**Background**

A group of municipal recreation departments is tendering for practice machines for its public outdoor courts. Players without a partner, and coaches with a class, need a battery-powered pickleball launching machine that drives itself about the court and plays drills chosen on a phone. Parks staff look after the machines and lock them away between sessions. About 400 are needed a year.

**Goals**

- Hold at least 80 balls and throw them singly, one every 2 s.
- Throw at up to at least 80 km/h, from level to 45° upward, with topspin or backspin.
- From the middle of its own baseline, send successive balls to either sideline at the far non-volley line. The court is 13.4 m by 6.1 m, and that line lies 2.13 m beyond the net.
- Find its place from the court's markings, and drive at 1.2 m/s when full, on falls of up to 1 in 50.
- Work for 4 hours on a removable 25.2 V battery.
- Stop at one button: the base within 1 m, the throwing parts within 5 s. Releasing the button starts nothing.

**Constraints**

- Balls are 73 to 75.5 mm across and weigh 22 to 26.5 g.
- Mass is at most 20 kg without balls. One adult must be able to pull the machine with the power off, by a grip at least 800 mm above the ground.
- The storage lockers take 700 mm length, 500 mm width and 700 mm height. In use the machine stands no higher than 900 mm, so that children can fill it.
- It works in full sun and in air of up to 40 °C. Water from a shower must drain out.
- Parks staff replace worn throwing parts with hand tools.
- The maker is a sports equipment firm with its own assembly shop. Its suppliers cover castings, textiles, plastics moulding and forming, machining, extrusions, welding, printed parts, sheet metal, electronics, finishing and catalogue components.

# The design

**What the court asks for**

The far non-volley line is 6.7 + 2.13 = 8.83 m from the baseline, and each sideline is 3.05 m off the middle. The aim must therefore swing atan(3.05/8.83) = 19° each way; I provide 25°. Elevation runs from 0 to 50°. The heaviest ball at 95 km/h carries 0.5 × 0.0265 × 26.4² = 9.2 J, or under 5 W at one ball every 2 s. Wheel speed and ball handling are harder than power.

**Speed and spin from two wheels**

One wheel against a fixed plate rolls the ball, which leaves at half the wheel's surface speed. For 80 km/h, a 90 mm wheel would need about 9,400 rpm, and the spin could not be chosen. Two driven wheels need less speed, and the difference between them sets the spin.

Each wheel is a 90 mm rubber tread on an aluminium drum, with a 200 W outrunner motor inside. At 300 rpm/V the motor idles at 7,560 rpm on 25.2 V, so 6,500 rpm is within reach. That gives π × 0.09 × 6,500/60 = 30.6 m/s, or 110 km/h, at the surface. With a 68 mm gap I estimate 95 km/h for the ball. The gap adjusts from 64 to 71 mm.

The stator sits on a fixed, hollow stainless axle, and the motor leads leave through its bore. Two 6802 bearings carry each drum.

**Tilting behind a short slot**

If the head tilted about the point where the wheels grip, 150 mm behind the shell's front, the ball's line would climb 150 × tan 50° = 179 mm at the shell. I put the pivot 54 mm behind the front, where the climb is 64 mm. A slot of 82 by 179 mm then serves the whole range. A 75.5 mm ball clears its top by about 2 mm at 50°, and by far more at 45°.

The head is two 3 mm plates of 6061. With its wheels it weighs an estimated 2.2 kg, some 0.1 m behind the pivot, which asks for 2.2 N m. A worm gearmotor drives a sector of a 120-tooth gear through 18 teeth and gives 9 N m at 36°/s. The worm holds the angle without a brake.

**One ball at a time from a loose heap**

Balls bridge over a plain hole. A disc with four 78 mm pockets carries them to an 80 mm drop hole under a steel plate that keeps the next ball out. A sprung arm stirs the heap. The disc's motor gives 1.5 N m, or 26 N at the pockets' 58 mm radius.

The ball must reach the head at any elevation. The chute's rear wall therefore follows a 264 mm radius about the pivot, just outside the scoop that turns the ball into the wheels.

The hopper is a net on four steel rods, which push onto sprung pegs welded to a steel hoop; the hoop sits on magnets. A formed tub would hold as much, but it catches more wind. The hopper lifts off for the locker and must be carried separately. In one piece it stands about 255 mm high, far more than the locker leaves above the machine, so its rods pull off the pegs.

**Turning the tower, not the base**

The base could aim by turning on its drive wheels, but its castors would swing at each reversal and push the aim off. Instead, a 200 mm turntable bearing carries the tower. A second worm gearmotor and a 4:1 toothed belt give 5.5 N m and 60°/s, so a swing of 38° takes about 0.65 s. The third gearmotor, on the feed disc, is the same type.

Two 115 mm hub motors drive and steer. At 2 N m each they push with 2 × 2/0.0575 = 70 N. Taken at 22 kg, a full machine on a fall of 1 in 50, with 3% rolling drag, needs 22 × 9.81 × 0.05 = 11 N. Two 140 mm transport wheels hang 10 mm off the ground and take the load only when the machine is tipped.

**Skins and frame at 400 a year**

The tower's shell turns inward at top and bottom, so a moulding core could not leave it in one piece. I rotomould it in HDPE and rout the openings. From a 20 °C shop to 40 °C air, with 30 °C of sun on top, its 413 mm height grows by about 413 × 50 × 0.00015 = 3.1 mm. It therefore floats on metal sleeves, with 4 mm under the bowl for a sponge seal. That isn't enough yet: the 6 mm seal is squeezed to 0.9 mm, and at the upper handle screws, 355 mm up, the shell grows 2.7 mm but has 2 mm of play. Gap and holes must be enlarged.

Base cover and bowl are vacuum-formed ABS, which asks for draft and open undersides. Deck, uprights, floor and top plate are laser-cut 5052, bent where needed; a change then needs no new tool. The feed disc, pan pulley, battery dock and light bars earn injection moulds, and the treads are pressed and cured on their drums. Motors, castors, turntable, handle, cameras, battery and motor controllers are bought.

**Supply, stopping and moving leads**

The 10 Ah pack holds 252 Wh, which allows 63 W on average over 4 hours. Launch, drive, bridge and logic circuits have fuses of 20, 10, 7.5 and 5 A. The stop button drops relays that cut the pack off the motors, load the launch wheels with a 1 ohm resistor and brake the hub motors. A latch keeps the motors off until the player starts again.

The harness passes down the middle of the turntable. With only 25° of swing each way, it needs no slip ring. The launch leads loop beside the elevation pivot. Shell leads plug into the top plate, so the shell lifts off a wired frame.

**Building it and getting back in**

The deck receives wheels, turntable and cover first, then the tower floor with its pulley. The pan drive enters the slack belt 12 mm close and is drawn back to tension it. The head hangs between the uprights; boards, top plate, shell, dock, bowl and hopper follow.

Once the hopper, feeder, dock, rear panel, handle and shell are off, a worn launch wheel comes out after its leads are unplugged and two M12 nuts loosened. Its axle hooks into open slots, so the head stays together.

**Check against the brief**

- Capacity: about 100 balls, to be counted. Up to 7 may stay on the net's nearly flat floor when the machine stands still.
- One ball every 2 s: to be tested. The disc's 40 rpm passes 160 pockets a minute, but rough balls may jam it a few times a load. It then reverses, and a beat can be missed. The disc therefore turns on straight after each throw and waits with the drop hole midway between two pockets, which leaves about 2 - 60/160 = 1.6 s to clear a jam; whether that is enough, and whether the next ball stays out of the hole while the tower swings, has to be tested.
- Ball size: to be tested. A 75.5 mm ball has 2.5 mm of play in the pockets, but at level aim it passes the wing that keeps it off the upper wheel by an estimated 1.8 mm.
- Throw speed and spin: 95 km/h estimated, to be tested.
- Aim: the angles are met, 50° up against 45° and 25° each way against 19°; where the balls land is to be tested.
- Finding the court's lines: six cameras, to be tested.
- Driving: the speed is met, 250 rpm × π × 0.115 m = 1.5 m/s against 1.2. Standing on a slope is missed: there is no holding brake, so a stopped machine may creep. The drive wheels need spring-applied brakes that the stop button lets on, to hold at least 22 × 9.81/50 = 4.3 N, or 4.3 × 0.0575 = 0.25 N m at the wheels; they add mass and draw current. Their type, their place on the hub motors and their supply have to be worked out. The model that follows doesn't have these brakes; they, the shell's room to grow, the insides of relay box and brake unit, and the trial of the packed hopper hold up its release.
- Four hours: to be tested against 63 W, wheel brakes included.
- Stopping: missed on a slope, for want of the wheel brakes. On the level, about 0.5 m and 4 s estimated, to be tested, as is the latch. The insides of relay box and brake unit still have to be designed; the model shows only their housings.
- Mass: budgeted at 16 kg; adding up the assemblies gives about 17.8 kg. Both are under 20 kg, but without the wheel brakes; to be weighed with them.
- Grip: met, about 890 mm up against 800, with the hopper off, the handle drawn out and the machine tipped 30°. Whether one adult can tip and pull it, and bring the hopper too, is to be tried.
- Locker: partly met. With the hopper off and the tower straight, the machine takes about 600 by 445 by 605 mm. The hopper doesn't fit in beside the machine, so it comes apart: the hoop goes back on its magnets, where its pegs reach about 599 mm, and the net and the rods, each under 300 mm long, go into the 700 - 605 = 95 mm above the machine. The packed height and the pegs' hold have to be tried; until then the hopper needs a place of its own.
- Height in use: met, about 807 mm against 900.
- Heat: missed so far, as the shell lacks room to grow; the rest is to be tested. With all three motor bridges loaded in 45 °C air, their chips may reach 136 to 142 °C against a limit of 150 °C. Sun on the shell may heat the air inside further, and at 53 °C the limit is reached; that air has to be worked out, and the bridges may need a heat sink or less current. Sunlight embrittles plain ABS, so cover and bowl need a UV-stable grade.
- Shower: the floor is slotted and the hoop drilled to drain; to be tested.
- Service with hand tools: to be tried with parks staff.

design.py (build123d, millimetres) builds the pieces and their assembly, and ends with product, the parts list, where each made piece names the folder of its shop programs. Its other words: bodies: what moves as one, the first standing still; joins: how the copies of a body hold; joints: a tree, each at 0 in the pose drawn; couples: gears, screws, belts and cables; rolls: how it runs on the floor; cables: drawn only; order: each copy with the way it comes from, and how far; show: about six seconds of the product at work; along: threaded on before the wire is fixed; carries: the load of its use; yearly: how many are made in a year; spec: the ratings, loads, sizes and flows of such a product; drives: what moves each axis; tools: tool points with their payload. Part 1 of 4:

FILE: design.py
"""Self-driving pickleball launcher: wheeled base, panning tower, tilting two-wheel head, disc feeder and net hopper."""
import functools
import math

from build123d import *


# ---- Pose and travel. The base drives toward -y, and +x is its left side.
PAN, ELEVATION = 20, 12
PAN_Y, PAN_SWING, ELEVATION_TOP, OVERTRAVEL = 12, 25, 50, 3
ELEVATION_STOP, STOP_PLAY = ELEVATION_TOP + 1, 0.8  # the head's pin meets the end of its slot before the lower wheel can touch the shell
BALL, BALL_WALL, BALL_HOLE = 74, 1.6, 7.5  # USA Pickleball outdoor ball, 40 holes

# ---- Fasteners
BUTTON_HEAD = {2.5: (4.7, 1.5), 3: (5.7, 1.65), 4: (7.6, 2.2), 5: (9.5, 2.75), 8: (14, 4.4)}  # ISO 7380: across, high
CLEARANCE = {2.5: 2.9, 3: 3.4, 4: 4.5, 5: 5.5, 8: 9}
CLINCH = {3: (4.2, 6.3, 1.5), 4: (5.4, 7.9, 2)}  # hole, body, height
STANDOFF_HOLE = {3: 4.2, 4: 7.1}
EDGE_BREAK = 0.3  # on the cut edges of deck, belly plate and hopper hoop that a hand meets

# ---- Chassis
DECK_Z, DECK_T, DECK_BEND = 112, 4, 5
DECK_TOP = DECK_Z + DECK_T
DECK_PLAN = [(119, -250, 14), (119, -138, 8), (170, -138, 10), (170, 112, 10), (154, 112, 4), (154, 200, 0)]
DECK_WINDOWS = [(0, -194, 150, 76), (138, -62, 36, 84), (-138, -62, 36, 84), (0, 162, 190, 44)]  # x, y, width, length
DECK_BORE, STOP_R, STOP_D, STOP_L, STOP_TAP = 56, 62, 10, 22, (4, 12)
LUG_Y = (160, 200)
BELLY_Z, BELLY_T = 30, 1.5
BELLY_PLAN = [(90, -262, 14), (90, -135, 14), (128, -110, 14), (128, 20, 14)]
POSTS = [(s * x, y) for s in (1, -1) for x, y in ((72, -241), (114, 4))]
POST_D, POST_L, POST_TAP = 10, DECK_Z - BELLY_Z - BELLY_T, (5, 12)
BLOCK_X, BLOCK_W, BLOCK_L, BLOCK_PITCH, CAP_T = 108, 20, 35, 22, 6
AXLE_D, AXLE_FLATS = 12, 10  # shaft of a 4.5 inch hub motor
CASTER_POST_D, CASTER_STEM = 20, 14
PADS = [(s * x, y) for s in (1, -1) for x, y in ((150, -122), (132, 180))]
DRIVER_SIZE, DRIVER_Y, BRAKE_SIZE, BRAKE_Y = (140, 84, 28), -32, (90, 50, 26), -160

# ---- Pan drive
RING_D, RING_SPLIT, RING_BORE, RING_H, RING_STEP = 200, 176, 150, 14, 3
RING_OUTER_PCD, RING_INNER_PCD = 188, 163
BELT_PITCH, BELT_W, BELT_BACK, BELT_Z, BELT_CENTRES = 5, 9, 1.7, 97, 119  # HTD 450-5M-9
PULLEY_TEETH, DRIVE_TEETH, PULLEY_PCD, PULLEY_WALL, PULLEY_BORE = 64, 16, 76, 2.4, 60
PAN_MOTOR_Y, BRACKET_Z, BRACKET_T, BRACKET_X, BRACKET_WING, BRACKET_L = PAN_Y - BELT_CENTRES, 84, 3, 42, 76, 68
BRACKET_SCREWS = [(x, PAN_MOTOR_Y + y) for x in (64, -64) for y in (24, -24)]
HOME_R, HOME_LEAD, GROMMET_HOLE = 60, (20, -48), 7
GEARBOX, GEARBOX_BACK, GEARBOX_HOLES = (58, 36, 37), 15, [(x, y) for x in (-8, 32) for y in (12.5, -12.5)]
SHAFT_D, SHAFT_FLAT, SHAFT_L, SHAFT_BOSS = 8, 3, 20, 14  # the gearmotor's 8 mm D-shaft

# ---- Base cover
COVER_PLAN = [(110, -317, 40), (227, -212, 30), (200, -168, 30), (200, -24, 14), (222, -6, 14), (222, 222, 14)]  # left half: x, y, corner radius
COVER_WALL, COVER_GAP, COVER_HOLE_D = 2.6, 6, 208
SKIRT_Z, SHOULDER_Z, COVER_TOP, HUMP_TOP = 28, 109, DECK_TOP + COVER_GAP + COVER_WALL, 140
SKIRT_DRAFT, COVER_BEVEL, COVER_BLEND, BEAD_H, BEAD_OUT = 3, 45, 10, 6, 0.5
HUMP_RAMP = (-202, -168)
SKIRT_RISE = [(-40, SKIRT_Z), (-6, 38), (72, 56), (240, 56)]  # y, z
NOTCH_W, NOTCH_Y, NOTCH_R = 32, 132, 9
COVER_SCREWS = [(s * x, y) for s in (1, -1) for x, y in ((40, -104), (96, -60), (60, 122))]

# ---- Wheels
DRIVE_X, DRIVE_Y, DRIVE_D, DRIVE_W, DRIVE_RIM_D = 144, -205, 115, 44, 92
CASTER_X, CASTER_Y, CASTER_D, CASTER_TRAIL, CASTER_W, CASTER_HOOD, CASTER_H = 112, 122, 55, 22, 44, 10, 72
TOW_X, TOW_Y, TOW_Z, TOW_D, TOW_W, TOW_RIM_D, TOW_SPOKES = 180, 198, 80, 140, 24, 112, 5
TOW_SPACER_D, SPACER_BORE = 12, 8.2
TOW_SPACER = TOW_X - TOW_W / 2 - DECK_PLAN[-1][0] - DECK_BEND - DECK_T

# ---- Tower shell; from here on, places are in the tower's own frame
TOWER_R, NOSE_Y, FLANK_Y, BACK_Y, BACK_X = 122, -45, 145, 186, 92
FLOOR_Z, FLOOR_T, FLOOR_INSET, FLOOR_BORE = DECK_TOP + RING_H, 3, 5, 44
SHELL_Z, SHELL_TOP, SHELL_WALL, SHELL_EDGE, BACK_ROUND = FLOOR_Z + FLOOR_T, 546, 3.5, 6, 12
WAIST_LOW, WAIST_HIGH, WAIST_RAMP, WAIST_DEPTH, WAIST_TURN_Z, WAIST_BLEND = 305, 408, 14, 6, 451, 8
SLOT_W, SLOT_LOW, SLOT_HIGH = 82, 267, 446
LIGHT_Z, LIGHT_H, LIGHT_L, LIGHT_ANGLE, LIGHT_WALL = 356, 11, 77, 55.5, 2
LIGHT_SLOT = (LIGHT_L - 1.5, LIGHT_H - 1.5)
EYE_Z, EYE_ANGLE, DISH_D, DISH_DEPTH, DISH_SLOPE = 268, 31, 29, 3.4, 27
RECESS_W, RECESS_LOW, RECESS_DEPTH, RECESS_SLOPE, TOP_LENS_Z = 32, 478, 3.4, 45, (527, 495)
REAR_DISH_D, BUTTON_Z = 24, 510
CAMERA_THREAD, BUTTON_THREAD, CAMERA_KEY = 12, 16, 3
TOP_RIM, BOTTOM_RIM = 12.5, 11
SHELL_SCREWS = [(s * x, y) for s in (1, -1) for x, y in ((34, -139), (102, 112))]
SWITCH_Z, FAN_Z, FAN_W, FAN_PITCH, OUTLET_D, OUTLET_PCD, OUTLETS = 440, 380, 60, 50, 10, 42, 10
# No screw clamps the shell: it floats on metal sleeves and under a sponge seal, free to grow 2 mm in the sun
BACK_SLEEVE, BACK_SLEEVE_HOLE, BACK_GAP, FOOT_SLEEVE, FOOT_SLEEVE_HOLE = (8, 4.3, 5), 12, 1, (6, 11, 1), 8
SLEEVE_PROUD = BACK_SLEEVE[2] - BACK_GAP - SHELL_WALL
RIM_GAP, SEAL_W = 4, 6
PANEL_W, PANEL_Z, PANEL_T, HATCH_W, HATCH_Z, FUSE_BLOCK, FUSE_Z = 114, (177, 304), 1.5, 76, (182, 298), (24, 32, 6), 232

# ---- Tower frame
FRAME_X, FRAME_T, FRAME_WING, FRAME_TOP, COLUMN_TOP = 64, 2.5, 86, 460.5, 500
FRAME_OUT = FRAME_X + FRAME_T
WING_X, FOOT_Y, FOOT_SCREWS_Y = 78, (-100, 150), (-92, -58, 98)
TOP_TABS, TOP_SCREWS_Y = ((-75, -45), (112, 142)), (-60, 128)
BACK_SCREW_X, BACK_TAB_X = 50, 42
HANDLE_SCREWS_Z, DOCK_SCREWS_Z = (162, 488), (208, 284)
FRAME_WINDOWS, CABLE_WINDOWS = [(-72, 205, 30, 76), (118, 345, 40, 110), (112, 164, 50, 24)], [(12, 158, 48, 26), (158, 246, 24, 60)]  # y, z, width, height
WINDOW_R, EDGING_T, EDGING_LIP = 8, 1, 2
BOARD_SIZE, BOARD_AT, BOARD_INSET, BOARD_T, BOARD_GAP = (120, 100), (25, 350), 5, 1.6, 10
SOCKETS = {  # along the board's edges: the edge, and y or z along it
    "supply": ("bottom", 65.5), "elevation motor": ("bottom", 47.5), "base bus": ("bottom", 30), "pan motor": ("bottom", 12.5), "home switch": ("bottom", -2.5),
    "launch bus": ("bottom", -15), "gate receiver": ("top", 62), "gate emitter": ("top", 44), "feed motor": ("top", 22), "computer": ("top", -4),
    "encoder": ("front", 322), "shell": ("front", 366), "relays": ("rear", 326)}
ENCODER_PITCH, ENCODER_GAP = 32, 12
LEAD_D, CORE_D, LEADS_Y, FRAME_CLIP, FRAME_CLIP_Z, HEAD_CLIP, HEAD_CLIP_AT, HEAD_CLIP_ANGLE = 6, 2.2, (-68, -54), 7, 376, 12, (61, 51), 39  # the launch motors' leads
EAR = 5
MODULE_SIZE, COMPUTER_SIZE, RELAY_SIZE, RESISTOR_SIZE, USB_SIZE = (60, 40, 16), (100, 80, 26), (60, 56, 32), (60, 30, 14), (80, 26, 14)
ESC_AT, COMPUTER_AT, CONVERTER_AT, RESISTOR_AT = [(-15, 215), (62, 215)], (45, 350), (42, 225), (116, 243)  # y, z
RELAY_Z, USB_Y, SHELL_SOCKET, SHELL_SOCKET_Y = 240, -104, (26, 10), -74

# ---- Head, in its own frame: y runs back along the ball's line from the pivot
PIVOT_Y, PIVOT_Z = -113, 320
PLATE_X, PLATE_T, TIE_D, TIE_AT, TIE_TAP = 42, 3, 6, (8, 43), (3, 9)
PLATE_PLAN = [(-12, 14, 10), (2, 50, 8), (86, 98, 14), (116, 98, 14), (124, 40, 20), (186, -4, 14), (181, -52, 8), (116, -98, 14), (86, -98, 14), (2, -50, 8),
              (-12, -14, 10)]
PLATE_WINDOWS = [(38, 0, 34), (38, 41, 24), (38, -41, 24), (100, 36, 36), (142, -4, 34)]
NIP_Y, NIP_GAP, WIDEST_GAP, WHEEL_D, TREAD_W = 96, 68, 71, 90, 54
WHEEL_Z = (NIP_GAP + WHEEL_D) / 2
DROPOUT_Z, DROPOUT_HOOK = WHEEL_Z - 4, 15
DRUM_D, DRUM_BORE, DRUM_END, DRUM_WALL, DRUM_PCD, VENT_PCD, VENT_D = 78, 68, 30, 8, 73, 46, 12
SPINDLE_D, SPINDLE_MID, SPINDLE_COLLAR, SPINDLE_THREAD, SPINDLE_FLATS, SPINDLE_END, SPINDLE_BORE = 15, 17, 20, 12, 10.5, 52, 6.5
WHEEL_BEARING, PIVOT_BEARING, TOW_BEARING = (15, 24, 5, 17.9), (8, 16, 5, 10.6), (8, 22, 7, 12.5)  # 6802, F688, 608: bore, outside, width, inner ring
SEAT_PRESS, WHEEL_PRESS, SHAFT_PLAY, WAVE_H, WAVE_PRESS = 0.01, 0.02, 0.012, 0.7, 0.1  # the wheels' C3 bearings turn in N7 seats and slide on g6
STATOR_D, STATOR_L, ROTOR_L, LEAD_WINDOW, LEAD_WINDOW_Z, TERMINAL_R, GLUE_GAP = 60, 18, 20, (12, 7), 16, 14, 0.04
AXLE_WASHER, LINER, LINER_BEND, LINER_Z = (18, 12.1, 1.5), (6.3, 5.6), 8.3, LEAD_WINDOW_Z - 2
DRUM_EYE, DRUM_VENTS, DRUM_SCREWS, DRUM_TAP, CAP_D, DRUM_FLOOR = 22, 8, 4, 7, 80, 2
PIVOT_FLANGE, PIN_L, PIN_HEAD, PIN_RELIEF, PIN_PRESS, MAGNET_SEAT, SHIM_T = 1.1, 31, (12, 2), (6.4, 24.4), 0.03, (4.1, 2), 0.5
MODULE, PINION_TEETH, SECTOR_TEETH, SECTOR_SPAN, SECTOR_T, SECTOR_INNER, BACKLASH = 1.5, 18, 120, 75, 6, 62, 0.1
SECTOR_SCREW_R, SECTOR_SCREWS, SECTOR_DOWELS, DOWEL_SEAT, DOWEL_SLOT_L = 72, (-28, 28), (-14, 14), 4.05, 5.5
PINION_FACE, PINION_L, PINION_HUB, PINION_BORE, PINION_ANGLE = 7.5, 16.5, 18, 8.02, -25
SCOOP_Y, SCOOP_Z, SCOOP_R, SCOOP_T, SCOOP_TURN, SCOOP_TAIL, SCOOP_GAUGE, SCOOP_DEPTH = 150, -21, 88, 3, 90, 10, 60, 11
SCOOP_FROM, SCOOP_WEB, SCOOP_WEB_Z, SCOOP_SCREWS = 124, (144, 178), -54, [(148, -37), (170, -36)]

# ---- Feeder
FEED_Y, POCKET_R, POCKET_D, POCKETS, DROP_D = 44, 58, 78, 4, 80
DISC_D, DISC_Z, DISC_H, DISC_WALL, DISC_RIM, DISC_RIB, RIB_T, RIB_ROOT = 200, 468, 42, 2.6, 9, 8, 2, 0.8
HUB_D, HUB_L, HUB_FLANGE, HUB_PCD, HUB_BEVEL, HUB_SCREWS_Z = 20, 85, (32, 6), 26, 6, (3.5, 9.5)
SPRING_D, SPRING_WIRE, SPRING_L, SPRING_SOCKET, SPRING_LEAN = 10, 2, 110, (10.1, 9), 60
BOWL_WALL, BOWL_INSET, WELL_R, WELL_LIP, WELL_DRAFT, TRAY_SLOPE = 2.1, 3, 103, 515, 3, 15
BOWL_Z, BOWL_TOP = FRAME_TOP + FRAME_T, SHELL_TOP + RIM_GAP + BOWL_WALL
TRAY_PLAN = [(44, -146, 30), (106, -6, 60), (106, 92, 40), (58, 155, 30)]
BOWL_SCREWS = [(x, FEED_Y + y) for x in (74, -74) for y in (30, -30)]
SEPARATOR_PLAN, SEPARATOR_T, SEPARATOR_SCREWS = [(12, 80, 10), (34, 128, 20), (28, 171, 5)], 1.5, [(18, 164), (-18, 164)]
CHUTE_W, CHUTE_T, CHUTE_R, CHUTE_DEPTH, CHUTE_BEND, CHUTE_FACETS, GATE_Z = 84, 1.5, 264, 68, 15, (68, 55), 440
CHUTE_SCREWS, GUARD_Y, GUARD_Z, GUARD_W = [(137, 425), (102, 196)], 62.5, (385, 420), 58  # y, z

# ---- Battery and handle
PACK, PACK_Y, PACK_Z = (110, 75, 106), 205, 192
DOCK_W, DOCK_FOOT, DOCK_T, DOCK_Z, RAIL_W, RAIL_NECK, RAIL_T, RAIL_Z, RAIL_PLAY = 114, 4, 3, (182, 314), 64, 52, 6, (198, 292), 0.3
DOCK_LIPS, LIP_L, LATCH_ROOT, LATCH_W, LATCH_T, LATCH_BARB, LATCH_PLAY = (216, 272), 26, 262, 16, 2.4, 1.4, 0.5
DOCK_ROOT, GUIDE_T, GUIDE_CORNER, SHUT_OFF = DOCK_T / 2, 2.6, 2, 3
DOCK_FACE, DOCK_Y, PLUG_SIZE, PLUG_TAIL = DOCK_FOOT + DOCK_T, BACK_Y + SLEEVE_PROUD + PANEL_T, (16, 12), 4
HANDLE_X, HANDLE_Y, HANDLE_TUBES, HANDLE_TRAVEL = 73, 201, ((26, 15), (23, 12), (20, 9)), 240
HANDLE_BRACKETS, HANDLE_T, HANDLE_TOP = ((138, 188), (463, 514)), 5, 549

# ---- Hopper: its frame, and the corners of the net's left half
HOOP_Z, HOOP_T, HOPPER_LIFT = BOWL_TOP + 0.5, 2.5, 400
HOOP_TOP = HOOP_Z + HOOP_T
HOOP_OPENING = [(40, -143, 25), (92, -30, 40), (92, 104, 20), (58, 148, 10), (39, 148, 3), (34, 173, 4)]
HOOP_MAGNETS = [(s * x, y) for s in (1, -1) for x, y in ((100, -56), (101, 122))]
STITCHES = [(10, -155), (30, -152), (49, -143), (59, -128), (68, -112)]
DOME_D, DOME_H, DOMES = 14, 8, [(66, 166), (-66, 166)]
NET_FRONT = (Vector(85.5, -83, HOOP_TOP + 0.5), Vector(192, -146, 804))  # along the front rod
NET_REAR = (Vector(85.5, 139, HOOP_TOP + 0.5), Vector(192, 270, 804))  # along the rear rod
NET_NOSE, NET_BELLY, NET_WIDEST, NET_WIDEST_Y = Vector(45, -156, HOOP_TOP + 0.1), (168, 560), (285, 762), (-24, 165)  # belly and widest: x, z
# The net is knitted polyester mesh off the roll, cut with a hot knife 10 larger all round; each allowance is rolled into a bound seam or hem, drawn as a plain border
NET_T, NET_SEAM, NET_HEM = 0.5, 3, 7
MESH_PITCH, MESH_WEB = 10.6, 1.1
ROD_D, ROD_WALL, SLEEVE_D, SLEEVE_FROM = 12, 1, 13.2, 9
PEG_FOOT, PEG_L, PEG_TIP, PEG_SPREAD, PEG_CUT, PEG_DRAIN = 8, 46, 8, 0.08, (1.5, 24), 4  # the rods push onto pegs, so that the hopper packs into the locker

FROM_BASE = (Align.CENTER, Align.CENTER, Align.MIN)


def sin(degrees):
    return math.sin(math.radians(degrees))


def cos(degrees):
    return math.cos(math.radians(degrees))


def tan(degrees):
    return math.tan(math.radians(degrees))


def both_sides(half):
    """A whole outline from its left half."""
    return [*half, *[(-p[0], *p[1:]) for p in reversed(half) if p[0]]]


def rounded(corners):
    """A face inside corners (x, y) or (x, y, radius)."""
    points, ends = [Vector(*c[:2]) for c in corners], []
    for k, (corner, p) in enumerate(zip(corners, points)):
        a, b = (points[k - 1] - p).normalized(), (points[(k + 1) % len(points)] - p).normalized()
        r, half = corner[2] if len(corner) > 2 else 0, a.get_angle(b) / 2
        ends.append((p + a * (r / tan(half)), p + (a + b).normalized() * (r / sin(half) - r), p + b * (r / tan(half))))
    edges = []
    for (a, m, b), after in zip(ends, ends[1:] + ends[:1]):
        if (a - b).length > 1e-6:
            edges.append(Edge.make_three_point_arc(a, m, b))
        if (after[0] - b).length > 1e-6:
            edges.append(Edge.make_line(b, after[0]))
    face = Face(Wire(edges))
    return face if face.normal_at().Z > 0 else -face


def inset(corners, by, wall=0):
    """Corners (x, y, radius) of an anticlockwise outline moved inward; the radii follow a wall's inner face."""
    points, moved = [Vector(*c[:2]) for c in corners], []
    for k, p in enumerate(points):
        a, b = (p - points[k - 1]).normalized(), (points[(k + 1) % len(points)] - p).normalized()
        q = p + Vector(0, 0, 1).cross(a + b) * (by / (1 + a.dot(b)))
        moved.append((q.X, q.Y, corners[k][2] - math.copysign(wall, a.cross(b).Z)))
    return moved


def polar(r, angle, centre=(0, 0)):
    return centre[0] + r * cos(angle), centre[1] + r * sin(angle)


def ring_of(pcd, count, start=0, centre=(0, 0)):
    return [polar(pcd / 2, start + 360 * k / count, centre) for k in range(count)]


def half_section(*corners):
    """A face through (radius, z), to be revolved about z."""
    return Plane.XZ * rounded(corners)


def seat(at, way, x=None):
    """The place whose z points along way."""
    return Plane(origin=at, x_dir=x, z_dir=way).location


def bend(a, b, out, up, t, r, angle=90):
    """A bend in sheet, which leaves the edge from a to b along out and turns toward up; a and b lie on its inner face."""
    a, out, up = Vector(a), Vector(out), Vector(up)
    arc = lambda radius: [a + up * r + (out * sin(k) - up * cos(k)) * radius for k in (0, angle / 2, angle)]
    inner, outer = arc(r), arc(r + t)
    edges = [Edge.make_three_point_arc(*inner), Edge.make_line(inner[2], outer[2]), Edge.make_three_point_arc(*outer[::-1]), Edge.make_line(outer[0], inner[0])]
    return Solid.extrude(Face(Wire(edges)), Vector(b) - a)


def new_roots(builder, z):
    """The edges along which the last feature stands on the level z."""
    return builder.edges(Select.LAST).filter_by(lambda e: abs(e.bounding_box().min.Z - z) + e.bounding_box().size.Z < 0.01)


def pulley_radius(teeth):
    """Over the teeth of an HTD 5M pulley."""
    return teeth * BELT_PITCH / (2 * math.pi) - 0.57


def gear_outline(teeth):
    """An involute spur gear of 20 degrees, with a tooth on +x."""
    pitch = MODULE * teeth / 2
    base, tip, root = pitch * cos(20), pitch + MODULE, pitch - 1.25 * MODULE
    involute = lambda r: math.degrees(math.tan(a := math.acos(min(base / r, 1))) - a)
    half = lambda r: 90 / teeth - math.degrees(BACKLASH / 2 / pitch) + involute(pitch) - involute(r)
    low = max(base, root + 0.4 * MODULE)
    foot = half(low) + math.degrees(0.25 * MODULE / root)
    edges = []
    for k in range(teeth):
        middle = 360 * k / teeth
        for side in (-1, 1):
            flank = [polar(r, middle + side * half(r)) for r in (low, (low + tip) / 2, tip)]
            edges += [Edge.make_three_point_arc(*flank),
                      Edge.make_three_point_arc(flank[0], polar(root + 0.1 * MODULE, middle + side * (0.6 * half(low) + 0.4 * foot)),
                                                polar(root, middle + side * foot))]
        edges += [Edge.make_three_point_arc(*[polar(tip, middle + side * half(tip)) for side in (-1, 0, 1)]),
                  Edge.make_line(polar(root, middle + foot), polar(root, middle + 360 / teeth - foot))]
    return Face(Wire(edges))


# ======================================================================== Base cover
def under_skirt(up):
    """All that lies under the skirt's edge, raised by up. The edge rises toward the rear, so that the machine can be tipped."""
    with BuildPart() as under:
        with BuildSketch(Plane.YZ):
            Polygon((-400, 0), (SKIRT_RISE[-1][0], 0), *[(y, z + up) for y, z in SKIRT_RISE[::-1]], (-400, SKIRT_Z + up), align=None)
        extrude(amount=300, both=True)
    return under.part


@functools.cache
def cover_body(wall, foot=SKIRT_Z):
    """The cover as a solid, less a wall all round: drafted skirt with a bead at its edge, bevelled shoulder, and a hump over the drive wheels."""
    plan, over = both_sides(COVER_PLAN), HUMP_TOP + 4
    knee = SHOULDER_Z - wall * tan((COVER_BEVEL + SKIRT_DRAFT) / 2)
    skirt = lambda z: (z - SKIRT_Z) * tan(SKIRT_DRAFT) + wall / cos(SKIRT_DRAFT)
    levels = [(foot, skirt(foot)), (knee, skirt(knee)), (over, skirt(knee) + (over - knee) * tan(COVER_BEVEL))]
    with BuildPart() as bead:
        loft([Plane.XY.offset(z) * rounded(inset(plan, by - BEAD_OUT, wall - BEAD_OUT)) for z, by in levels[:2]], ruled=True)
        add(under_skirt(BEAD_H - wall / 4), mode=Mode.INTERSECT)
    with BuildPart() as body:
        loft([Plane.XY.offset(z) * rounded(inset(plan, by, wall)) for z, by in levels], ruled=True)
        fillet([e for e in body.edges() if abs(e.center().Z - knee) < 0.01], COVER_BLEND - wall)
        with BuildSketch(Plane.YZ):
            side = [(-400, 200, 0), (-400, HUMP_TOP, 0), (HUMP_RAMP[0], HUMP_TOP, 20), (HUMP_RAMP[1], COVER_TOP, 20), (300, COVER_TOP, 0), (300, 200, 0)]
            add(rounded([(y, z, r if r > 5 else 0) for y, z, r in inset(side, -wall, -wall)]))
        extrude(amount=300, both=True, mode=Mode.SUBTRACT)
        top = [e for f in body.faces() if f.normal_at().Z > 0.85 for e in f.edges()]
        fillet([e for e in top if sum(e.is_same(other) for other in top) == 1], COVER_BLEND - wall)
        add(bead.part)
    return body.part


def make_base_cover():
    with BuildPart() as cover:
        add(cover_body(0))
        add(cover_body(COVER_WALL, SKIRT_Z - 1), mode=Mode.SUBTRACT)
        add(under_skirt(0), mode=Mode.SUBTRACT)
        with BuildSketch():
            with Locations((TOW_X, NOTCH_Y), (-TOW_X, NOTCH_Y)):
                RectangleRounded(NOTCH_W, 200, NOTCH_R, align=(Align.CENTER, Align.MIN))
            with Locations((0, PAN_Y)):
                Circle(COVER_HOLE_D / 2)
            with Locations(*COVER_SCREWS):
                Circle(2.5)
        extrude(amount=HUMP_TOP, mode=Mode.SUBTRACT)
    return cover.part


# ======================================================================== Tower shell
def tower_plan(by=0, back_round=None, z=0):
    """The tower's outline at height z, moved inward: a half round nose, flat flanks and bevelled rear corners."""
    half = [(TOWER_R, NOSE_Y - by, 0), (TOWER_R, FLANK_Y, 0), (BACK_X, BACK_Y, 0)]
    corners, r = [c[:2] for c in inset(both_sides(half), by)], TOWER_R - by
    with BuildSketch() as plan:
        with BuildLine():
            FilletPolyline(*corners, radius=back_round or BACK_ROUND - by)
            ThreePointArc((-r, NOSE_Y), (0, NOSE_Y - r), (r, NOSE_Y))
        make_face()
    return Pos(0, 0, z) * plan.face()


def nose_plane(angle, z, r=TOWER_R):
    """On the round nose, angle degrees to the left of the front; its z points outward and its y up."""
    return Plane((r * sin(angle), NOSE_Y - r * cos(angle), z), x_dir=(cos(angle), sin(angle), 0), z_dir=(sin(angle), -cos(angle), 0))


def facet_plane(side, z):
    """In the middle of a bevelled rear corner; its z points outward and its y up."""
    out = Vector(side * (BACK_Y - FLANK_Y), TOWER_R - BACK_X).normalized()
    return Plane((side * (TOWER_R + BACK_X) / 2, (FLANK_Y + BACK_Y) / 2, z), x_dir=Vector(0, 0, 1).cross(out), z_dir=out)


FRONT_DISHES = [nose_plane(side * EYE_ANGLE, EYE_Z) for side in (1, -1)]
REAR_DISHES = [facet_plane(1, EYE_Z), facet_plane(-1, EYE_Z), facet_plane(1, BUTTON_Z)]
RECESS = nose_plane(0, RECESS_LOW + RECESS_W / 2, TOWER_R - RECESS_DEPTH)
TOP_LENSES = [nose_plane(0, z, TOWER_R - RECESS_DEPTH) for z in TOP_LENS_Z]
LIGHTS = [nose_plane(side * LIGHT_ANGLE, LIGHT_Z, 0) for side in (1, -1)]
BACK = Plane((0, BACK_Y, 0), x_dir=(-1, 0, 0), z_dir=(0, 1, 0))
BACK_SCREWS = [(x, z) for z in HANDLE_SCREWS_Z + DOCK_SCREWS_Z for x in (BACK_SCREW_X, -BACK_SCREW_X)]
FAN_SCREWS = ring_of(FAN_PITCH * math.sqrt(2), 4, 45, (0, FAN_Z))
PLUG_Z = RAIL_Z[0] - 6
LENS_PLANES, KEY_AT = FRONT_DISHES + TOP_LENSES + REAR_DISHES[:2], (0, -CAMERA_THREAD / 2)
BACK_HOLES = [(BACK_SLEEVE_HOLE, BACK_SCREWS), (3.5, FAN_SCREWS), (BUTTON_THREAD + 0.3, [(0, SWITCH_Z)]),
              (OUTLET_D, ring_of(OUTLET_PCD, OUTLETS, 90, (0, FAN_Z)))]


def waist_section(wall):
    """Across the waist, as (distance from the nose's axis, height)."""
    floor, out = TOWER_R - WAIST_DEPTH, 2
    run = out * WAIST_RAMP / WAIST_DEPTH
    corners = [(TOWER_R + out, WAIST_HIGH + run, 0), (floor, WAIST_HIGH - WAIST_RAMP, WAIST_BLEND), (floor, WAIST_LOW + WAIST_RAMP, WAIST_BLEND),
               (TOWER_R + out, WAIST_LOW - run, 0)]
    return rounded([(x, z, r if r > WAIST_BLEND - 1 else 0) for x, z, r in inset(corners, -wall, -wall)])


@functools.cache
def tower_body(wall):
    """The tower as a closed solid, less a wall all round."""
    with BuildPart() as waist:
        section = Plane.XZ.offset(-NOSE_Y) * waist_section(wall)
        turn = Axis((0, NOSE_Y, WAIST_TURN_Z), (1, 0, 0))
        revolve(section, turn, 90)
        extrude(section.rotate(turn, 90), amount=SHELL_TOP - WAIST_TURN_Z + 10, dir=(0, 0, 1))
        mirror(about=Plane.YZ)
        revolve(section, Axis((0, NOSE_Y, 0), (0, 0, -1)), 180)
    with BuildPart() as body:
        extrude(tower_plan(wall, z=SHELL_Z + wall), amount=SHELL_TOP - SHELL_Z - 2 * wall, dir=(0, 0, 1))
        add(waist.part, mode=Mode.SUBTRACT)
        on_skin = lambda p: abs(math.hypot(p.X, min(p.Y - NOSE_Y, 0)) - TOWER_R + wall) < 0.01
        in_waist = lambda p: WAIST_LOW - 5 < p.Z < SHELL_TOP - wall - 1 and p.Y < FLANK_Y - 20
        is_seam = lambda e: e.geom_type == GeomType.LINE and abs(e.center().Y - NOSE_Y) < 0.01
        creases = [e for e in body.edges() if in_waist(e.center()) and on_skin(e.center()) and not is_seam(e)]
        fillet(creases, WAIST_BLEND - wall)
        fillet([e for f in body.faces().filter_by(Axis.Z) for e in f.edges()], SHELL_EDGE - wall)
        for plane, d in [(p, DISH_D) for p in FRONT_DISHES] + [(p, REAR_DISH_D) for p in REAR_DISHES]:
            floor, depth = d / 2 + wall * tan(DISH_SLOPE / 2), DISH_DEPTH + 0.5
            with Locations(plane.offset(-DISH_DEPTH - wall)):
                Cone(floor, floor + depth / tan(DISH_SLOPE), depth, align=(Align.CENTER, Align.CENTER, Align.MIN), mode=Mode.SUBTRACT)
        grow, depth = wall * tan(RECESS_SLOPE / 2), RECESS_DEPTH + 0.5
        outlines = [RECESS.offset(up - wall) * rounded([(-w, -w, w), (w, -w, w), (w, 90), (-w, 90)]) for up in (0, depth)
                    for w in [RECESS_W / 2 + grow + up / tan(RECESS_SLOPE)]]
        loft(outlines, ruled=True, mode=Mode.SUBTRACT)
    return body.part


def bottom_opening():
    """Wide enough to pass over the frame, with four tabs for the screws."""
    with BuildSketch() as opening:
        add(tower_plan(BOTTOM_RIM, 10))
        with Locations((0, BACK_Y - SHELL_WALL - 9.5)):
            RectangleRounded(2 * FRAME_OUT + 12, 20, 5)
        with Locations(*[(x + 4 * x / 100, y - 4 * (y < 0)) for x, y in SHELL_SCREWS]):
            Circle(12, mode=Mode.SUBTRACT)
        fillet([v for v in opening.vertices() if min(math.dist((v.X, v.Y), at) for at in SHELL_SCREWS) < 18], 5)
    return opening.face()


def hatch_opening():
    """Behind the battery; the relay box goes in through it."""
    return BACK * Pos(0, sum(HATCH_Z) / 2) * RectangleRounded(HATCH_W, HATCH_Z[1] - HATCH_Z[0], 10, mode=Mode.PRIVATE).face()


def make_tower_shell():
    hatch = hatch_opening()
    with BuildPart() as shell:
        add(tower_body(0))
        add(tower_body(SHELL_WALL), mode=Mode.SUBTRACT)
        extrude(tower_plan(TOP_RIM, 10, SHELL_TOP), amount=2 * SHELL_WALL, dir=(0, 0, -1), mode=Mode.SUBTRACT)
        with BuildSketch(Plane.XY.offset(SHELL_Z)):
            add(bottom_opening())
            with Locations(*SHELL_SCREWS):
                Circle(FOOT_SLEEVE_HOLE / 2)
        extrude(amount=SHELL_EDGE + 1, mode=Mode.SUBTRACT)
        with BuildSketch(nose_plane(0, (SLOT_LOW + SLOT_HIGH) / 2)):
            SlotOverall(SLOT_HIGH - SLOT_LOW, SLOT_W, rotation=90)
        extrude(amount=-30, mode=Mode.SUBTRACT)
        with BuildSketch(*[plane.offset(TOWER_R) for plane in LIGHTS]):
            SlotOverall(*LIGHT_SLOT)
        extrude(amount=-25, mode=Mode.SUBTRACT)
        for plane in FRONT_DISHES + TOP_LENSES + REAR_DISHES:
            with Locations(plane):
                Cylinder((BUTTON_THREAD if plane is REAR_DISHES[-1] else CAMERA_THREAD) / 2 + 0.15, 20, mode=Mode.SUBTRACT)
        with Locations(*[plane.location * Pos(KEY_AT) for plane in LENS_PLANES]):  # a notch clocks each camera
            Cylinder(CAMERA_KEY / 2, 20, mode=Mode.SUBTRACT)
        extrude(hatch, amount=2 * SHELL_WALL, dir=(0, -1, 0), mode=Mode.SUBTRACT)
        with BuildSketch(BACK):
            for d, places in BACK_HOLES:
                with Locations(*places):
                    Circle(d / 2)
        extrude(amount=-2 * SHELL_WALL, mode=Mode.SUBTRACT)
    return shell.part


LIGHT_FACE, LIGHT_FLANGE = TOWER_R - WAIST_DEPTH + 1.2, TOWER_R - WAIST_DEPTH - SHELL_WALL - 0.1


def light_slab(length, high, inner, outer, draft=0):
    """A slot-shaped piece of a cylinder's wall about the nose's axis; its z runs outward."""
    with BuildPart() as slab:
        with BuildSketch(Plane.XY.offset(100)):
            SlotOverall(length + 20 * tan(draft), high + 20 * tan(draft))
        extrude(amount=20, taper=draft)
        Cylinder(outer, 40, rotation=(90, 0, 0), mode=Mode.INTERSECT)
        Cylinder(inner, 40, rotation=(90, 0, 0), mode=Mode.SUBTRACT)
    return slab.part


def light_hollow():
    return light_slab(LIGHT_SLOT[0] - 2 * LIGHT_WALL, LIGHT_SLOT[1] - 2 * LIGHT_WALL, 105, LIGHT_FACE - LIGHT_WALL, 1)


def make_light_bar():
    """A soft lens, pushed through its slot from inside: the wall sits between its flange and its lip."""
    with BuildPart() as bar:
        add(light_slab(LIGHT_L + 6, LIGHT_H + 6, LIGHT_FLANGE - LIGHT_WALL, LIGHT_FLANGE))
        add(light_slab(LIGHT_SLOT[0] - 0.1, LIGHT_SLOT[1] - 0.1, LIGHT_FLANGE - 1, LIGHT_FACE - 0.5))
        add(light_slab(LIGHT_L, LIGHT_H, TOWER_R - WAIST_DEPTH + 0.05, LIGHT_FACE))
        add(light_hollow(), mode=Mode.SUBTRACT)
    return bar.part


# ======================================================================== Chassis
RING_OUTER = ring_of(RING_OUTER_PCD, 4, 45)
RING_INNER = [polar(RING_INNER_PCD / 2, a) for a in (60, 120, 240, 300)]
PULLEY_SCREWS = ring_of(PULLEY_PCD, 4, 45)
BLOCK_SCREWS = [(s * BLOCK_X, DRIVE_Y + y) for s in (1, -1) for y in (BLOCK_PITCH / 2, -BLOCK_PITCH / 2)]
CASTERS = [(CASTER_X, CASTER_Y), (-CASTER_X, CASTER_Y)]
DRIVER_SCREWS = [(s * (DRIVER_SIZE[0] / 2 + EAR), DRIVER_Y) for s in (1, -1)]
BRAKE_SCREWS = [(s * (BRAKE_SIZE[0] / 2 + EAR), BRAKE_Y) for s in (1, -1)]
HOME_SCREW = (0, PAN_Y - HOME_R - 6)
BLOCK_Z, BLOCK_SLOT, BLOCK_TAP = DRIVE_D / 2 - AXLE_D / 2 + 0.3, (AXLE_FLATS + 0.1, AXLE_D - 0.3), 16


def on_pan_axis(points):
    return [(x, y + PAN_Y) for x, y in points]


def make_deck():
    edge, leg = DECK_PLAN[-1][0], DECK_Z - DECK_BEND
    stop = PAN_SWING + OVERTRAVEL - 2
    with BuildPart() as deck:
        with BuildSketch(Plane.XY.offset(DECK_Z)):
            add(rounded(both_sides(DECK_PLAN)))
            for x, y, width, length in DECK_WINDOWS:
                with Locations((x, y)):
                    RectangleRounded(width, length, 10, mode=Mode.SUBTRACT)
            with Locations((0, PAN_Y)):  # the tower's stop pin meets the deck at the ends of this bay
                Circle(DECK_BORE, mode=Mode.SUBTRACT)
                SlotArc(Edge.make_three_point_arc(*[polar(STOP_R - 1, 90 + s * stop) for s in (-1, 0, 1)]), STOP_D + 4, mode=Mode.SUBTRACT)
            for d, places in ((CLEARANCE[5], on_pan_axis(RING_OUTER) + BLOCK_SCREWS + POSTS), (CLEARANCE[8], CASTERS), (STANDOFF_HOLE[4], COVER_SCREWS),
                              (CLINCH[4][0], BRACKET_SCREWS), (3, [HOME_SCREW]), (GROMMET_HOLE, [HOME_LEAD])):
                with Locations(*places):
                    Circle(d / 2, mode=Mode.SUBTRACT)
        extrude(amount=DECK_T)
        for side in (1, -1):  # lugs for the transport wheels
            add(bend((side * edge, LUG_Y[0], DECK_Z), (side * edge, LUG_Y[1], DECK_Z), (side, 0, 0), (0, 0, -1), DECK_T, DECK_BEND))
            with BuildSketch(Plane.YZ.offset(side * (edge + DECK_BEND))):
                add(rounded([(LUG_Y[0], leg), (LUG_Y[0], TOW_Z - 14, 12), (TOW_Y + 14, TOW_Z - 14, 12), (TOW_Y + 14, TOW_Z + 10, 8), (LUG_Y[1], leg - 6, 4),
                             (LUG_Y[1], leg)]))
                with Locations((TOW_Y, TOW_Z)):
                    Circle(4.2, mode=Mode.SUBTRACT)
            extrude(amount=side * DECK_T)
    return deck.part


def make_belly_plate():
    with BuildPart() as plate:
        with BuildSketch(Plane.XY.offset(BELLY_Z)):
            add(rounded(both_sides(BELLY_PLAN)))
            for d, places in ((CLEARANCE[5], POSTS), (CLINCH[3][0], DRIVER_SCREWS + BRAKE_SCREWS)):
                with Locations(*places):
                    Circle(d / 2, mode=Mode.SUBTRACT)
        extrude(amount=BELLY_T)
    return plate.part


def make_tapped_rod(d, length, thread, depth):
    """A post or tie rod, tapped at both ends."""
    with BuildPart() as rod:
        Cylinder(d / 2, length, align=FROM_BASE)
        chamfer(rod.edges().filter_by(GeomType.CIRCLE), 0.4)
        with Locations(Plane.XY.offset(length), -Plane.XY):
            Hole(thread / 2, depth)
    return rod.part


def make_post():
    return make_tapped_rod(POST_D, POST_L, *POST_TAP)


def make_stop_pin():
    return make_tapped_rod(STOP_D, STOP_L, *STOP_TAP)


def make_spacer(d, bore, length):
    with BuildPart() as spacer:
        Cylinder(d / 2, length, align=FROM_BASE)
        chamfer(spacer.edges().filter_by(GeomType.CIRCLE), 0.3)
        Hole(bore / 2)
    return spacer.part


def make_caster_post():
    return make_spacer(CASTER_POST_D, 8, DECK_Z - CASTER_H)


def make_tow_spacer():
    return make_spacer(TOW_SPACER_D, SPACER_BORE, TOW_SPACER)


def make_axle_block():
    """Its slot takes the flats of the hub motor's shaft, which stands 0.3 proud for the cap to clamp."""
    with BuildPart() as block:
        Box(BLOCK_W, BLOCK_L, DECK_Z - BLOCK_Z, align=FROM_BASE)
        Box(BLOCK_W, *BLOCK_SLOT, align=FROM_BASE, mode=Mode.SUBTRACT)
        chamfer([e for e in block.edges().filter_by(Axis.X).group_by(Axis.Z)[0] if abs(e.center().Y) < AXLE_FLATS], 0.5)
        with Locations(Plane.XY.offset(DECK_Z - BLOCK_Z), -Plane.XY):
            with Locations((0, BLOCK_PITCH / 2), (0, -BLOCK_PITCH / 2)):
                Hole(2.5, BLOCK_TAP)
    return block.part


def make_axle_cap():
    with BuildPart() as cap:
        with BuildSketch():
            RectangleRounded(BLOCK_W, BLOCK_L + 5, 3)
            with Locations((0, BLOCK_PITCH / 2), (0, -BLOCK_PITCH / 2)):
                Circle(3, mode=Mode.SUBTRACT)
        extrude(amount=CAP_T)
    return cap.part


def make_pan_bracket():
    """A hat section under the deck. It is offered up 12 nearer the pan axis, where its pulley enters the slack belt, drawn back, and tensioned by its slots."""
    t, half = BRACKET_T, BRACKET_L / 2
    wall, top = BRACKET_X + t, DECK_Z - t
    with BuildPart() as bracket:
        with BuildSketch(Plane.XY.offset(BRACKET_Z)):
            Rectangle(2 * BRACKET_X, BRACKET_L)
            Circle(SHAFT_BOSS / 2 + 0.2, mode=Mode.SUBTRACT)
            with Locations(*GEARBOX_HOLES):
                Circle(CLEARANCE[4] / 2, mode=Mode.SUBTRACT)
        extrude(amount=t)
        for s in (1, -1):
            add(bend((s * BRACKET_X, -half, BRACKET_Z + t), (s * BRACKET_X, half, BRACKET_Z + t), (s, 0, 0), (0, 0, 1), t, t))
            with Locations((s * (wall + t / 2), 0, BRACKET_Z + 2 * t)):
                Box(t, BRACKET_L, top - BRACKET_Z - 3 * t, align=FROM_BASE)
            add(bend((s * (wall + t), -half, top - t), (s * (wall + t), half, top - t), (0, 0, 1), (s, 0, 0), t, t))
            with BuildSketch(Plane.XY.offset(top)):
                add(rounded([(s * (wall + 2 * t), -half), (s * BRACKET_WING, -half, 4), (s * BRACKET_WING, half, 4), (s * (wall + 2 * t), half)]))
                with Locations(*[(x, y - PAN_MOTOR_Y) for x, y in BRACKET_SCREWS if x * s > 0]):
                    SlotCenterToCenter(4, CLEARANCE[4], rotation=90, mode=Mode.SUBTRACT)
            extrude(amount=t)
    return bracket.part


PULLEY_ROOT = PULLEY_WALL / 2  # rounds teeth and grooves into the flange, below the belt
PULLEY_LOW, PULLEY_WEB = BELT_Z - 2.5 - PULLEY_ROOT, FLOOR_Z - PULLEY_WALL
PULLEY_INSIDE = pulley_radius(PULLEY_TEETH) - 2.2 - PULLEY_WALL


def make_pan_pulley():
    """A cup that hangs under the tower's floor; the harness passes through its middle."""
    r, teeth, lean = pulley_radius(PULLEY_TEETH), BELT_W + 1.5 + PULLEY_ROOT, tan(1)
    wall = lambda z: PULLEY_INSIDE - (z - BELT_Z) * lean
    low = BELT_Z - 0.5 - PULLEY_ROOT
    top = low + teeth
    with BuildPart() as groove:
        revolve(half_section((0, 0), (1.6, 0, PULLEY_ROOT), (1.6 + teeth * tan(0.6), teeth), (0, teeth)), Axis.Z)
    with BuildPart() as pulley:
        revolve(half_section((wall(PULLEY_LOW), PULLEY_LOW), (r + 3.5, PULLEY_LOW), (r + 3.5, low), (r, low, PULLEY_ROOT), (r - teeth * tan(0.6), top),
                             (wall(top) + PULLEY_WALL - 0.1, top), (wall(FLOOR_Z) + PULLEY_WALL - 0.1, FLOOR_Z, 3),
                             (PULLEY_BORE / 2, FLOOR_Z), (PULLEY_BORE / 2, PULLEY_WEB), (wall(PULLEY_WEB), PULLEY_WEB, 1)), Axis.Z)
        with Locations((0, 0, low)):  # HTD 5M grooves
            with PolarLocations(r - 0.55, PULLEY_TEETH):
                add(groove.part, mode=Mode.SUBTRACT)
        with Locations(*[(x, y, FLOOR_Z) for x, y in PULLEY_SCREWS]):
            Cone(4.7, 4.7 + 8 * lean, 8, align=(Align.CENTER, Align.CENTER, Align.MAX))
            Hole(2.5, 8)
    return pulley.part


# ======================================================================== Tower frame
FOOT_SCREWS = [(s * WING_X, y) for s in (1, -1) for y in FOOT_SCREWS_Y]
TOP_SCREWS = [(s * WING_X, y) for s in (1, -1) for y in TOP_SCREWS_Y]
PINION_AT = polar(MODULE * (PINION_TEETH + SECTOR_TEETH) / 2, PINION_ANGLE, (PIVOT_Y, PIVOT_Z))
ELEVATION_SCREWS = [(PINION_AT[0] + across, PINION_AT[1] - down) for down, across in GEARBOX_HOLES]
BOARD_HOLES = [(s * (BOARD_SIZE[0] / 2 - BOARD_INSET), k * (BOARD_SIZE[1] / 2 - BOARD_INSET)) for s in (1, -1) for k in (1, -1)]
BOARD_SCREWS = [(BOARD_AT[0] + y, BOARD_AT[1] + z) for y, z in BOARD_HOLES]
ENCODER_SCREWS = [(PIVOT_Y, PIVOT_Z + s * ENCODER_PITCH / 2) for s in (1, -1)]

MODULES = {1: [(COMPUTER_AT, COMPUTER_SIZE), (CONVERTER_AT, MODULE_SIZE), (RESISTOR_AT, RESISTOR_SIZE)], -1: [(at, MODULE_SIZE) for at in ESC_AT]}
MODULE_SCREWS = {side: [(y, z + s * (size[0] / 2 + EAR)) for (y, z), size in units for s in (1, -1)] for side, units in MODULES.items()}


def make_tower_floor():
    with BuildPart() as floor:
        with BuildSketch(Plane.XY.offset(FLOOR_Z)):
            add(tower_plan(FLOOR_INSET))
            for d, places in ((FLOOR_BORE, [(0, PAN_Y)]), (CLEARANCE[5], on_pan_axis(RING_INNER)), (CLEARANCE[4], on_pan_axis(PULLEY_SCREWS)),
                              (CLINCH[4][0], FOOT_SCREWS + SHELL_SCREWS),
                              (CLEARANCE[4], [(0, PAN_Y + STOP_R)]), (6.2, [(0, PAN_Y - HOME_R)])):
                with Locations(*places):
                    Circle(d / 2, mode=Mode.SUBTRACT)
            with Locations((0, -112), (0, 142)):  # air inlets and drains
                with GridLocations(12, 0, 7, 1):
                    SlotOverall(32, 6, rotation=90, mode=Mode.SUBTRACT)
        extrude(amount=FLOOR_T)
    return floor.part


def make_upright(side):
    """side: 1 on the left, with the elevation drive; -1 on the right, with the boards and the stop slot."""
    t = FRAME_T
    low, high, back, out = SHELL_Z + 2 * t, FRAME_TOP - 2 * t, BACK_Y - SHELL_WALL - BACK_GAP - 2 * t, side * FRAME_OUT
    (a0, a1), (b0, b1) = TOP_TABS
    outline = [(FOOT_Y[0], low), (FOOT_Y[1], low), (back, low + 12), (back, COLUMN_TOP), (b1 + 8, COLUMN_TOP, 4), (b1 + 8, high - 6, 3), (b1, high - 6, 3),
               (b1, high), (b0, high), (b0 - 8, 418, 8), (a1 + 8, 418, 8), (a1, high), (a0, high),
               (-84, 356, 14), (PIVOT_Y - 15, PIVOT_Z + 24, 10), (PIVOT_Y - 15, PIVOT_Z - 24, 10), (-108, 280, 20)]
    holes = [(PIVOT_BEARING[1] - SEAT_PRESS, [(PIVOT_Y, PIVOT_Z)]), (CLEARANCE[4], CHUTE_SCREWS), (CLINCH[3][0], MODULE_SCREWS[side])]
    holes += [(SHAFT_BOSS + 0.2, [PINION_AT]), (CLEARANCE[4], ELEVATION_SCREWS)] if side > 0 else [(STANDOFF_HOLE[3], BOARD_SCREWS + ENCODER_SCREWS)]
    with BuildPart() as upright:
        with BuildSketch(Plane.YZ.offset(side * FRAME_X)):
            add(rounded(outline))
            for d, places in holes:
                with Locations(*places):
                    Circle(d / 2, mode=Mode.SUBTRACT)
            for y, z, width, height in FRAME_WINDOWS + CABLE_WINDOWS + ([(*COMPUTER_AT, 64, 80)] if side > 0 else [(*BOARD_AT, 86, 70), (30, 270, 90, 24)]):
                with Locations((y, z)):
                    RectangleRounded(width, height, WINDOW_R, mode=Mode.SUBTRACT)
            if side < 0:
                end = ELEVATION_STOP - math.degrees(STOP_PLAY / SECTOR_SCREW_R)
                SlotArc(Edge.make_three_point_arc(*[polar(SECTOR_SCREW_R, SECTOR_SCREWS[-1] + a, (PIVOT_Y, PIVOT_Z))
                                                    for a in (OVERTRAVEL, -ELEVATION_TOP / 2, -end)]), STOP_D + 2 * STOP_PLAY, mode=Mode.SUBTRACT)
        extrude(amount=side * t)
        wings = [(FOOT_Y, low, -1, CLEARANCE[4], FOOT_SCREWS_Y)] + [(span, high, 1, CLINCH[4][0], [y]) for span, y in zip(TOP_TABS, TOP_SCREWS_Y)]
        for (y0, y1), z, way, d, screws in wings:
            add(bend((out, y0, z), (out, y1, z), (0, 0, way), (side, 0, 0), t, t))
            with BuildSketch(Plane.XY.offset(z + way * t)):
                add(rounded([(out + side * t, y0), (side * FRAME_WING, y0, 3), (side * FRAME_WING, y1, 3), (out + side * t, y1)]))
                with Locations(*[(side * WING_X, y) for y in screws]):
                    Circle(d / 2, mode=Mode.SUBTRACT)
            extrude(amount=way * t)
        add(bend((side * FRAME_X, back, low + 12), (side * FRAME_X, back, COLUMN_TOP), (0, 1, 0), (-side, 0, 0), t, t))
        with BuildSketch(Plane.XZ.offset(-back - t)):
            add(rounded([(side * (FRAME_X - t), low + 12), (side * BACK_TAB_X, low + 12, 3), (side * BACK_TAB_X, COLUMN_TOP, 3),
                         (side * (FRAME_X - t), COLUMN_TOP)]))
            with Locations(*[(x, z) for x, z in BACK_SCREWS if x * side > 0]):
                Circle(CLINCH[4][0] / 2, mode=Mode.SUBTRACT)
        extrude(amount=-t)
    return upright.part


def make_left_upright():
    return make_upright(1)


def make_right_upright():
    return make_upright(-1)


FEED_SCREWS = [(x, FEED_Y + y) for x, y in GEARBOX_HOLES]
DROP = (0, FEED_Y + POCKET_R)
USB_SCREWS = [(s * (USB_SIZE[0] / 2 + EAR), USB_Y) for s in (1, -1)]
RELAY_SCREWS = [(0, RELAY_Z + s * (RELAY_SIZE[0] / 2 + EAR)) for s in (1, -1)]


def make_top_plate():
    """Its tongue carries the sockets for the shell's leads, which are plugged in from above before the bowl goes in."""
    front, rear, tongue = TOP_TABS[0][0], TOP_TABS[1][1], USB_SCREWS[0][0] + 7
    with BuildPart() as plate:
        with BuildSketch(Plane.XY.offset(FRAME_TOP)):
            add(rounded(both_sides([(tongue, USB_Y - 10, 6), (tongue, front, 6), (FRAME_WING, front, 6), (FRAME_WING, rear, 6), (FRAME_X - 8, rear, 4),
                                    (FRAME_X - 20, rear + 14, 6)])))
            for d, places in ((DROP_D, [DROP]), (SHAFT_BOSS + 0.2, [(0, FEED_Y)]), (CLEARANCE[4], FEED_SCREWS + TOP_SCREWS), (CLINCH[4][0], BOWL_SCREWS),
                              (CLINCH[3][0], USB_SCREWS)):
                with Locations(*places):
                    Circle(d / 2, mode=Mode.SUBTRACT)
            with Locations((0, -24)):
                RectangleRounded(110, 64, 12, mode=Mode.SUBTRACT)
            with Locations((0, SHELL_SOCKET_Y)):
                RectangleRounded(SHELL_SOCKET[0] + 0.2, SHELL_SOCKET[1] + 0.2, 1, mode=Mode.SUBTRACT)
        extrude(amount=FRAME_T)
    return plate.part


def make_rear_panel():
    """In the back's frame. It shuts the hatch under the dock and carries the relay box, whose fuses look out behind the battery."""
    with BuildPart() as panel:
        with BuildSketch():
            with Locations((0, sum(PANEL_Z) / 2)):
                RectangleRounded(PANEL_W, PANEL_Z[1] - PANEL_Z[0], 5)
            for (width, height, *_), z in ((PLUG_SIZE, PLUG_Z), (FUSE_BLOCK, FUSE_Z)):
                with Locations((0, z)):
                    RectangleRounded(width + 1, height + 1, 1, mode=Mode.SUBTRACT)
            for d, places in ((CLEARANCE[4], BACK_SCREWS[4:]), (CLINCH[3][0], RELAY_SCREWS)):
                with Locations(*places):
                    Circle(d / 2, mode=Mode.SUBTRACT)
        extrude(amount=PANEL_T)
    return panel.part


# ======================================================================== Head
WHEELS = [(NIP_Y, WHEEL_Z), (NIP_Y, -WHEEL_Z)]
TIES = [TIE_AT, (TIE_AT[0], -TIE_AT[1])]
SECTOR_HOLES = [polar(SECTOR_SCREW_R, a) for a in SECTOR_SCREWS]
DOWEL_HOLES = [polar(SECTOR_SCREW_R, a) for a in SECTOR_DOWELS]
BEARING_Z, WHEEL_SEAT = DRUM_END - DRUM_WALL, WHEEL_BEARING[1] - WHEEL_PRESS
SEAT_FLOOR = DRUM_END - DRUM_FLOOR
SHOULDERS = (SEAT_FLOOR - WHEEL_BEARING[2], SEAT_FLOOR - WHEEL_BEARING[2] - WAVE_H)  # at the cap, and at the wave washer


@functools.cache
def make_head_plate():
    """Its x runs back along the ball's line. Each axle hooks into a dropout from the front; the lower axle lies at the end of its own, and the upper one sets the gap from 64 to 71."""
    with BuildPart() as plate:
        with BuildSketch():
            add(rounded(PLATE_PLAN))
            for d, places in ((PIVOT_BEARING[0], [(0, 0)]), (CLEARANCE[3], TIES), (CLEARANCE[4], SCOOP_SCREWS + SECTOR_HOLES), (4, DOWEL_HOLES),
                              *[(d, [(x, y)]) for x, y, d in PLATE_WINDOWS]):
                with Locations(*places):
                    Circle(d / 2, mode=Mode.SUBTRACT)
            flat, half, hook = SPINDLE_FLATS / 2 + 0.2, SPINDLE_THREAD / 2 + 0.2, NIP_Y - DROPOUT_HOOK
            for s, far in ((1, WHEEL_Z + WIDEST_GAP - NIP_GAP), (-1, WHEEL_Z)):
                dropout = [(0, DROPOUT_Z - half, 0), (NIP_Y + flat, DROPOUT_Z - half, 2.5), (NIP_Y + flat, far + half, 2.5), (NIP_Y - flat, far + half, 2.5),
                           (NIP_Y - flat, DROPOUT_Z + half, 0.5), (hook, DROPOUT_Z + half, 2), (hook, 120, 0), (0, 120, 0)]
                add(rounded([(x, s * y, r) for x, y, r in dropout]), mode=Mode.SUBTRACT)
        extrude(amount=PLATE_T)
    return plate.part


def make_tie_rod():
    return make_tapped_rod(TIE_D, 2 * PLATE_X, *TIE_TAP)


PIVOT_SPACER, PIVOT_SPACER_D = FRAME_X - PIVOT_FLANGE - PLATE_X - PLATE_T, 10.5


def make_pivot_pin():
    """Pressed into the head plate; its end is threaded M8 and holds the encoder's magnet."""
    r, (head, high), (neck, relief) = PIVOT_BEARING[0] / 2, PIN_HEAD, PIN_RELIEF
    shank = [(r + PIN_PRESS / 2, 0), (r + PIN_PRESS / 2, PLATE_T), (r, PLATE_T + 0.5), (r, relief), (neck / 2, relief), (neck / 2, relief + 2), (r, relief + 2),
             (r, PIN_L - 0.8), (r - 0.8, PIN_L)]
    with BuildPart() as pin:
        revolve(half_section((0, -high), (head / 2 - 0.5, -high), (head / 2, 0.5 - high), (head / 2, 0), *shank, (0, PIN_L)), Axis.Z)
        with Locations((0, 0, PIN_L)):
            Hole(MAGNET_SEAT[0] / 2, MAGNET_SEAT[1])
    return pin.part


def make_pivot_spacer():
    return make_spacer(PIVOT_SPACER_D, SPACER_BORE, PIVOT_SPACER)


@functools.cache
def make_launch_axle():
    """The stator is bonded to its middle; its leads sweep through a long window into the bore at +z. Both ends are M12 x 1 with flats.

    One bearing lies against its shoulder, and a wave washer preloads the other."""
    thread, seat_r, mid, flat = SPINDLE_THREAD / 2, (SPINDLE_D - SHAFT_PLAY) / 2, (SPINDLE_MID - GLUE_GAP) / 2, SPINDLE_FLATS / 2
    land = PLATE_X - AXLE_WASHER[2]
    end = lambda z: [(mid, z - 0.3), (mid - 0.3, z), (seat_r, z), (seat_r, land - 0.4), (seat_r - 0.4, land), (thread, land), (thread, PLATE_X), (flat, PLATE_X),
                     (flat, PLATE_X + 2), (thread, PLATE_X + 2), (thread, SPINDLE_END - 0.7), (thread - 0.7, SPINDLE_END), (0, SPINDLE_END)]
    collar = [(mid, -STATOR_L / 2 - 3), (SPINDLE_COLLAR / 2, -STATOR_L / 2 - 3), (SPINDLE_COLLAR / 2, -STATOR_L / 2), (mid, -STATOR_L / 2)]
    with BuildPart() as axle:
        revolve(half_section(*[(r, -z) for r, z in reversed(end(SHOULDERS[1]))], *collar, *end(SHOULDERS[0])), Axis.Z)
        with Locations(*[(x * (flat + 2), 0, z * (PLATE_X + 6)) for x in (1, -1) for z in (1, -1)]):
            Box(4, SPINDLE_D, 10, mode=Mode.SUBTRACT)
        with Locations((0, 0, SPINDLE_END)):
            CounterSinkHole(SPINDLE_BORE / 2, SPINDLE_BORE / 2 + 0.75, SPINDLE_END - STATOR_L / 2, 90)
        with BuildSketch(Plane((0, 0, LEAD_WINDOW_Z), x_dir=(0, 0, 1), z_dir=(1, 0, 0))):
            SlotOverall(*LEAD_WINDOW)
        extrude(amount=mid + 1, mode=Mode.SUBTRACT)
    return axle.part


@functools.cache
def make_launch_drum():
    r, bore, seat_r, mouth = DRUM_D / 2, DRUM_BORE / 2, WHEEL_SEAT / 2, TREAD_W / 2
    floor = -SEAT_FLOOR
    with BuildPart() as drum:
        revolve(half_section((DRUM_EYE / 2, -DRUM_END), (r - 0.5, -DRUM_END), (r, 0.5 - DRUM_END), (r, mouth - 0.5), (r - 0.5, mouth), (bore + 0.4, mouth),
                             (bore, mouth - 0.4), (bore, -ROTOR_L / 2), (bore - 1, -ROTOR_L / 2), (bore - 1, -BEARING_Z),
                             (seat_r + 0.4, -BEARING_Z), (seat_r, -BEARING_Z - 0.4), (seat_r, floor), (DRUM_EYE / 2, floor)), Axis.Z)
        for d, z, depth, places in ((VENT_D, -BEARING_Z, DRUM_WALL, ring_of(VENT_PCD, DRUM_VENTS)), (2.5, mouth, DRUM_TAP, ring_of(DRUM_PCD, DRUM_SCREWS))):
            with Locations(*[(x, y, z) for x, y in places]):
                Hole(d / 2, depth)
    return drum.part
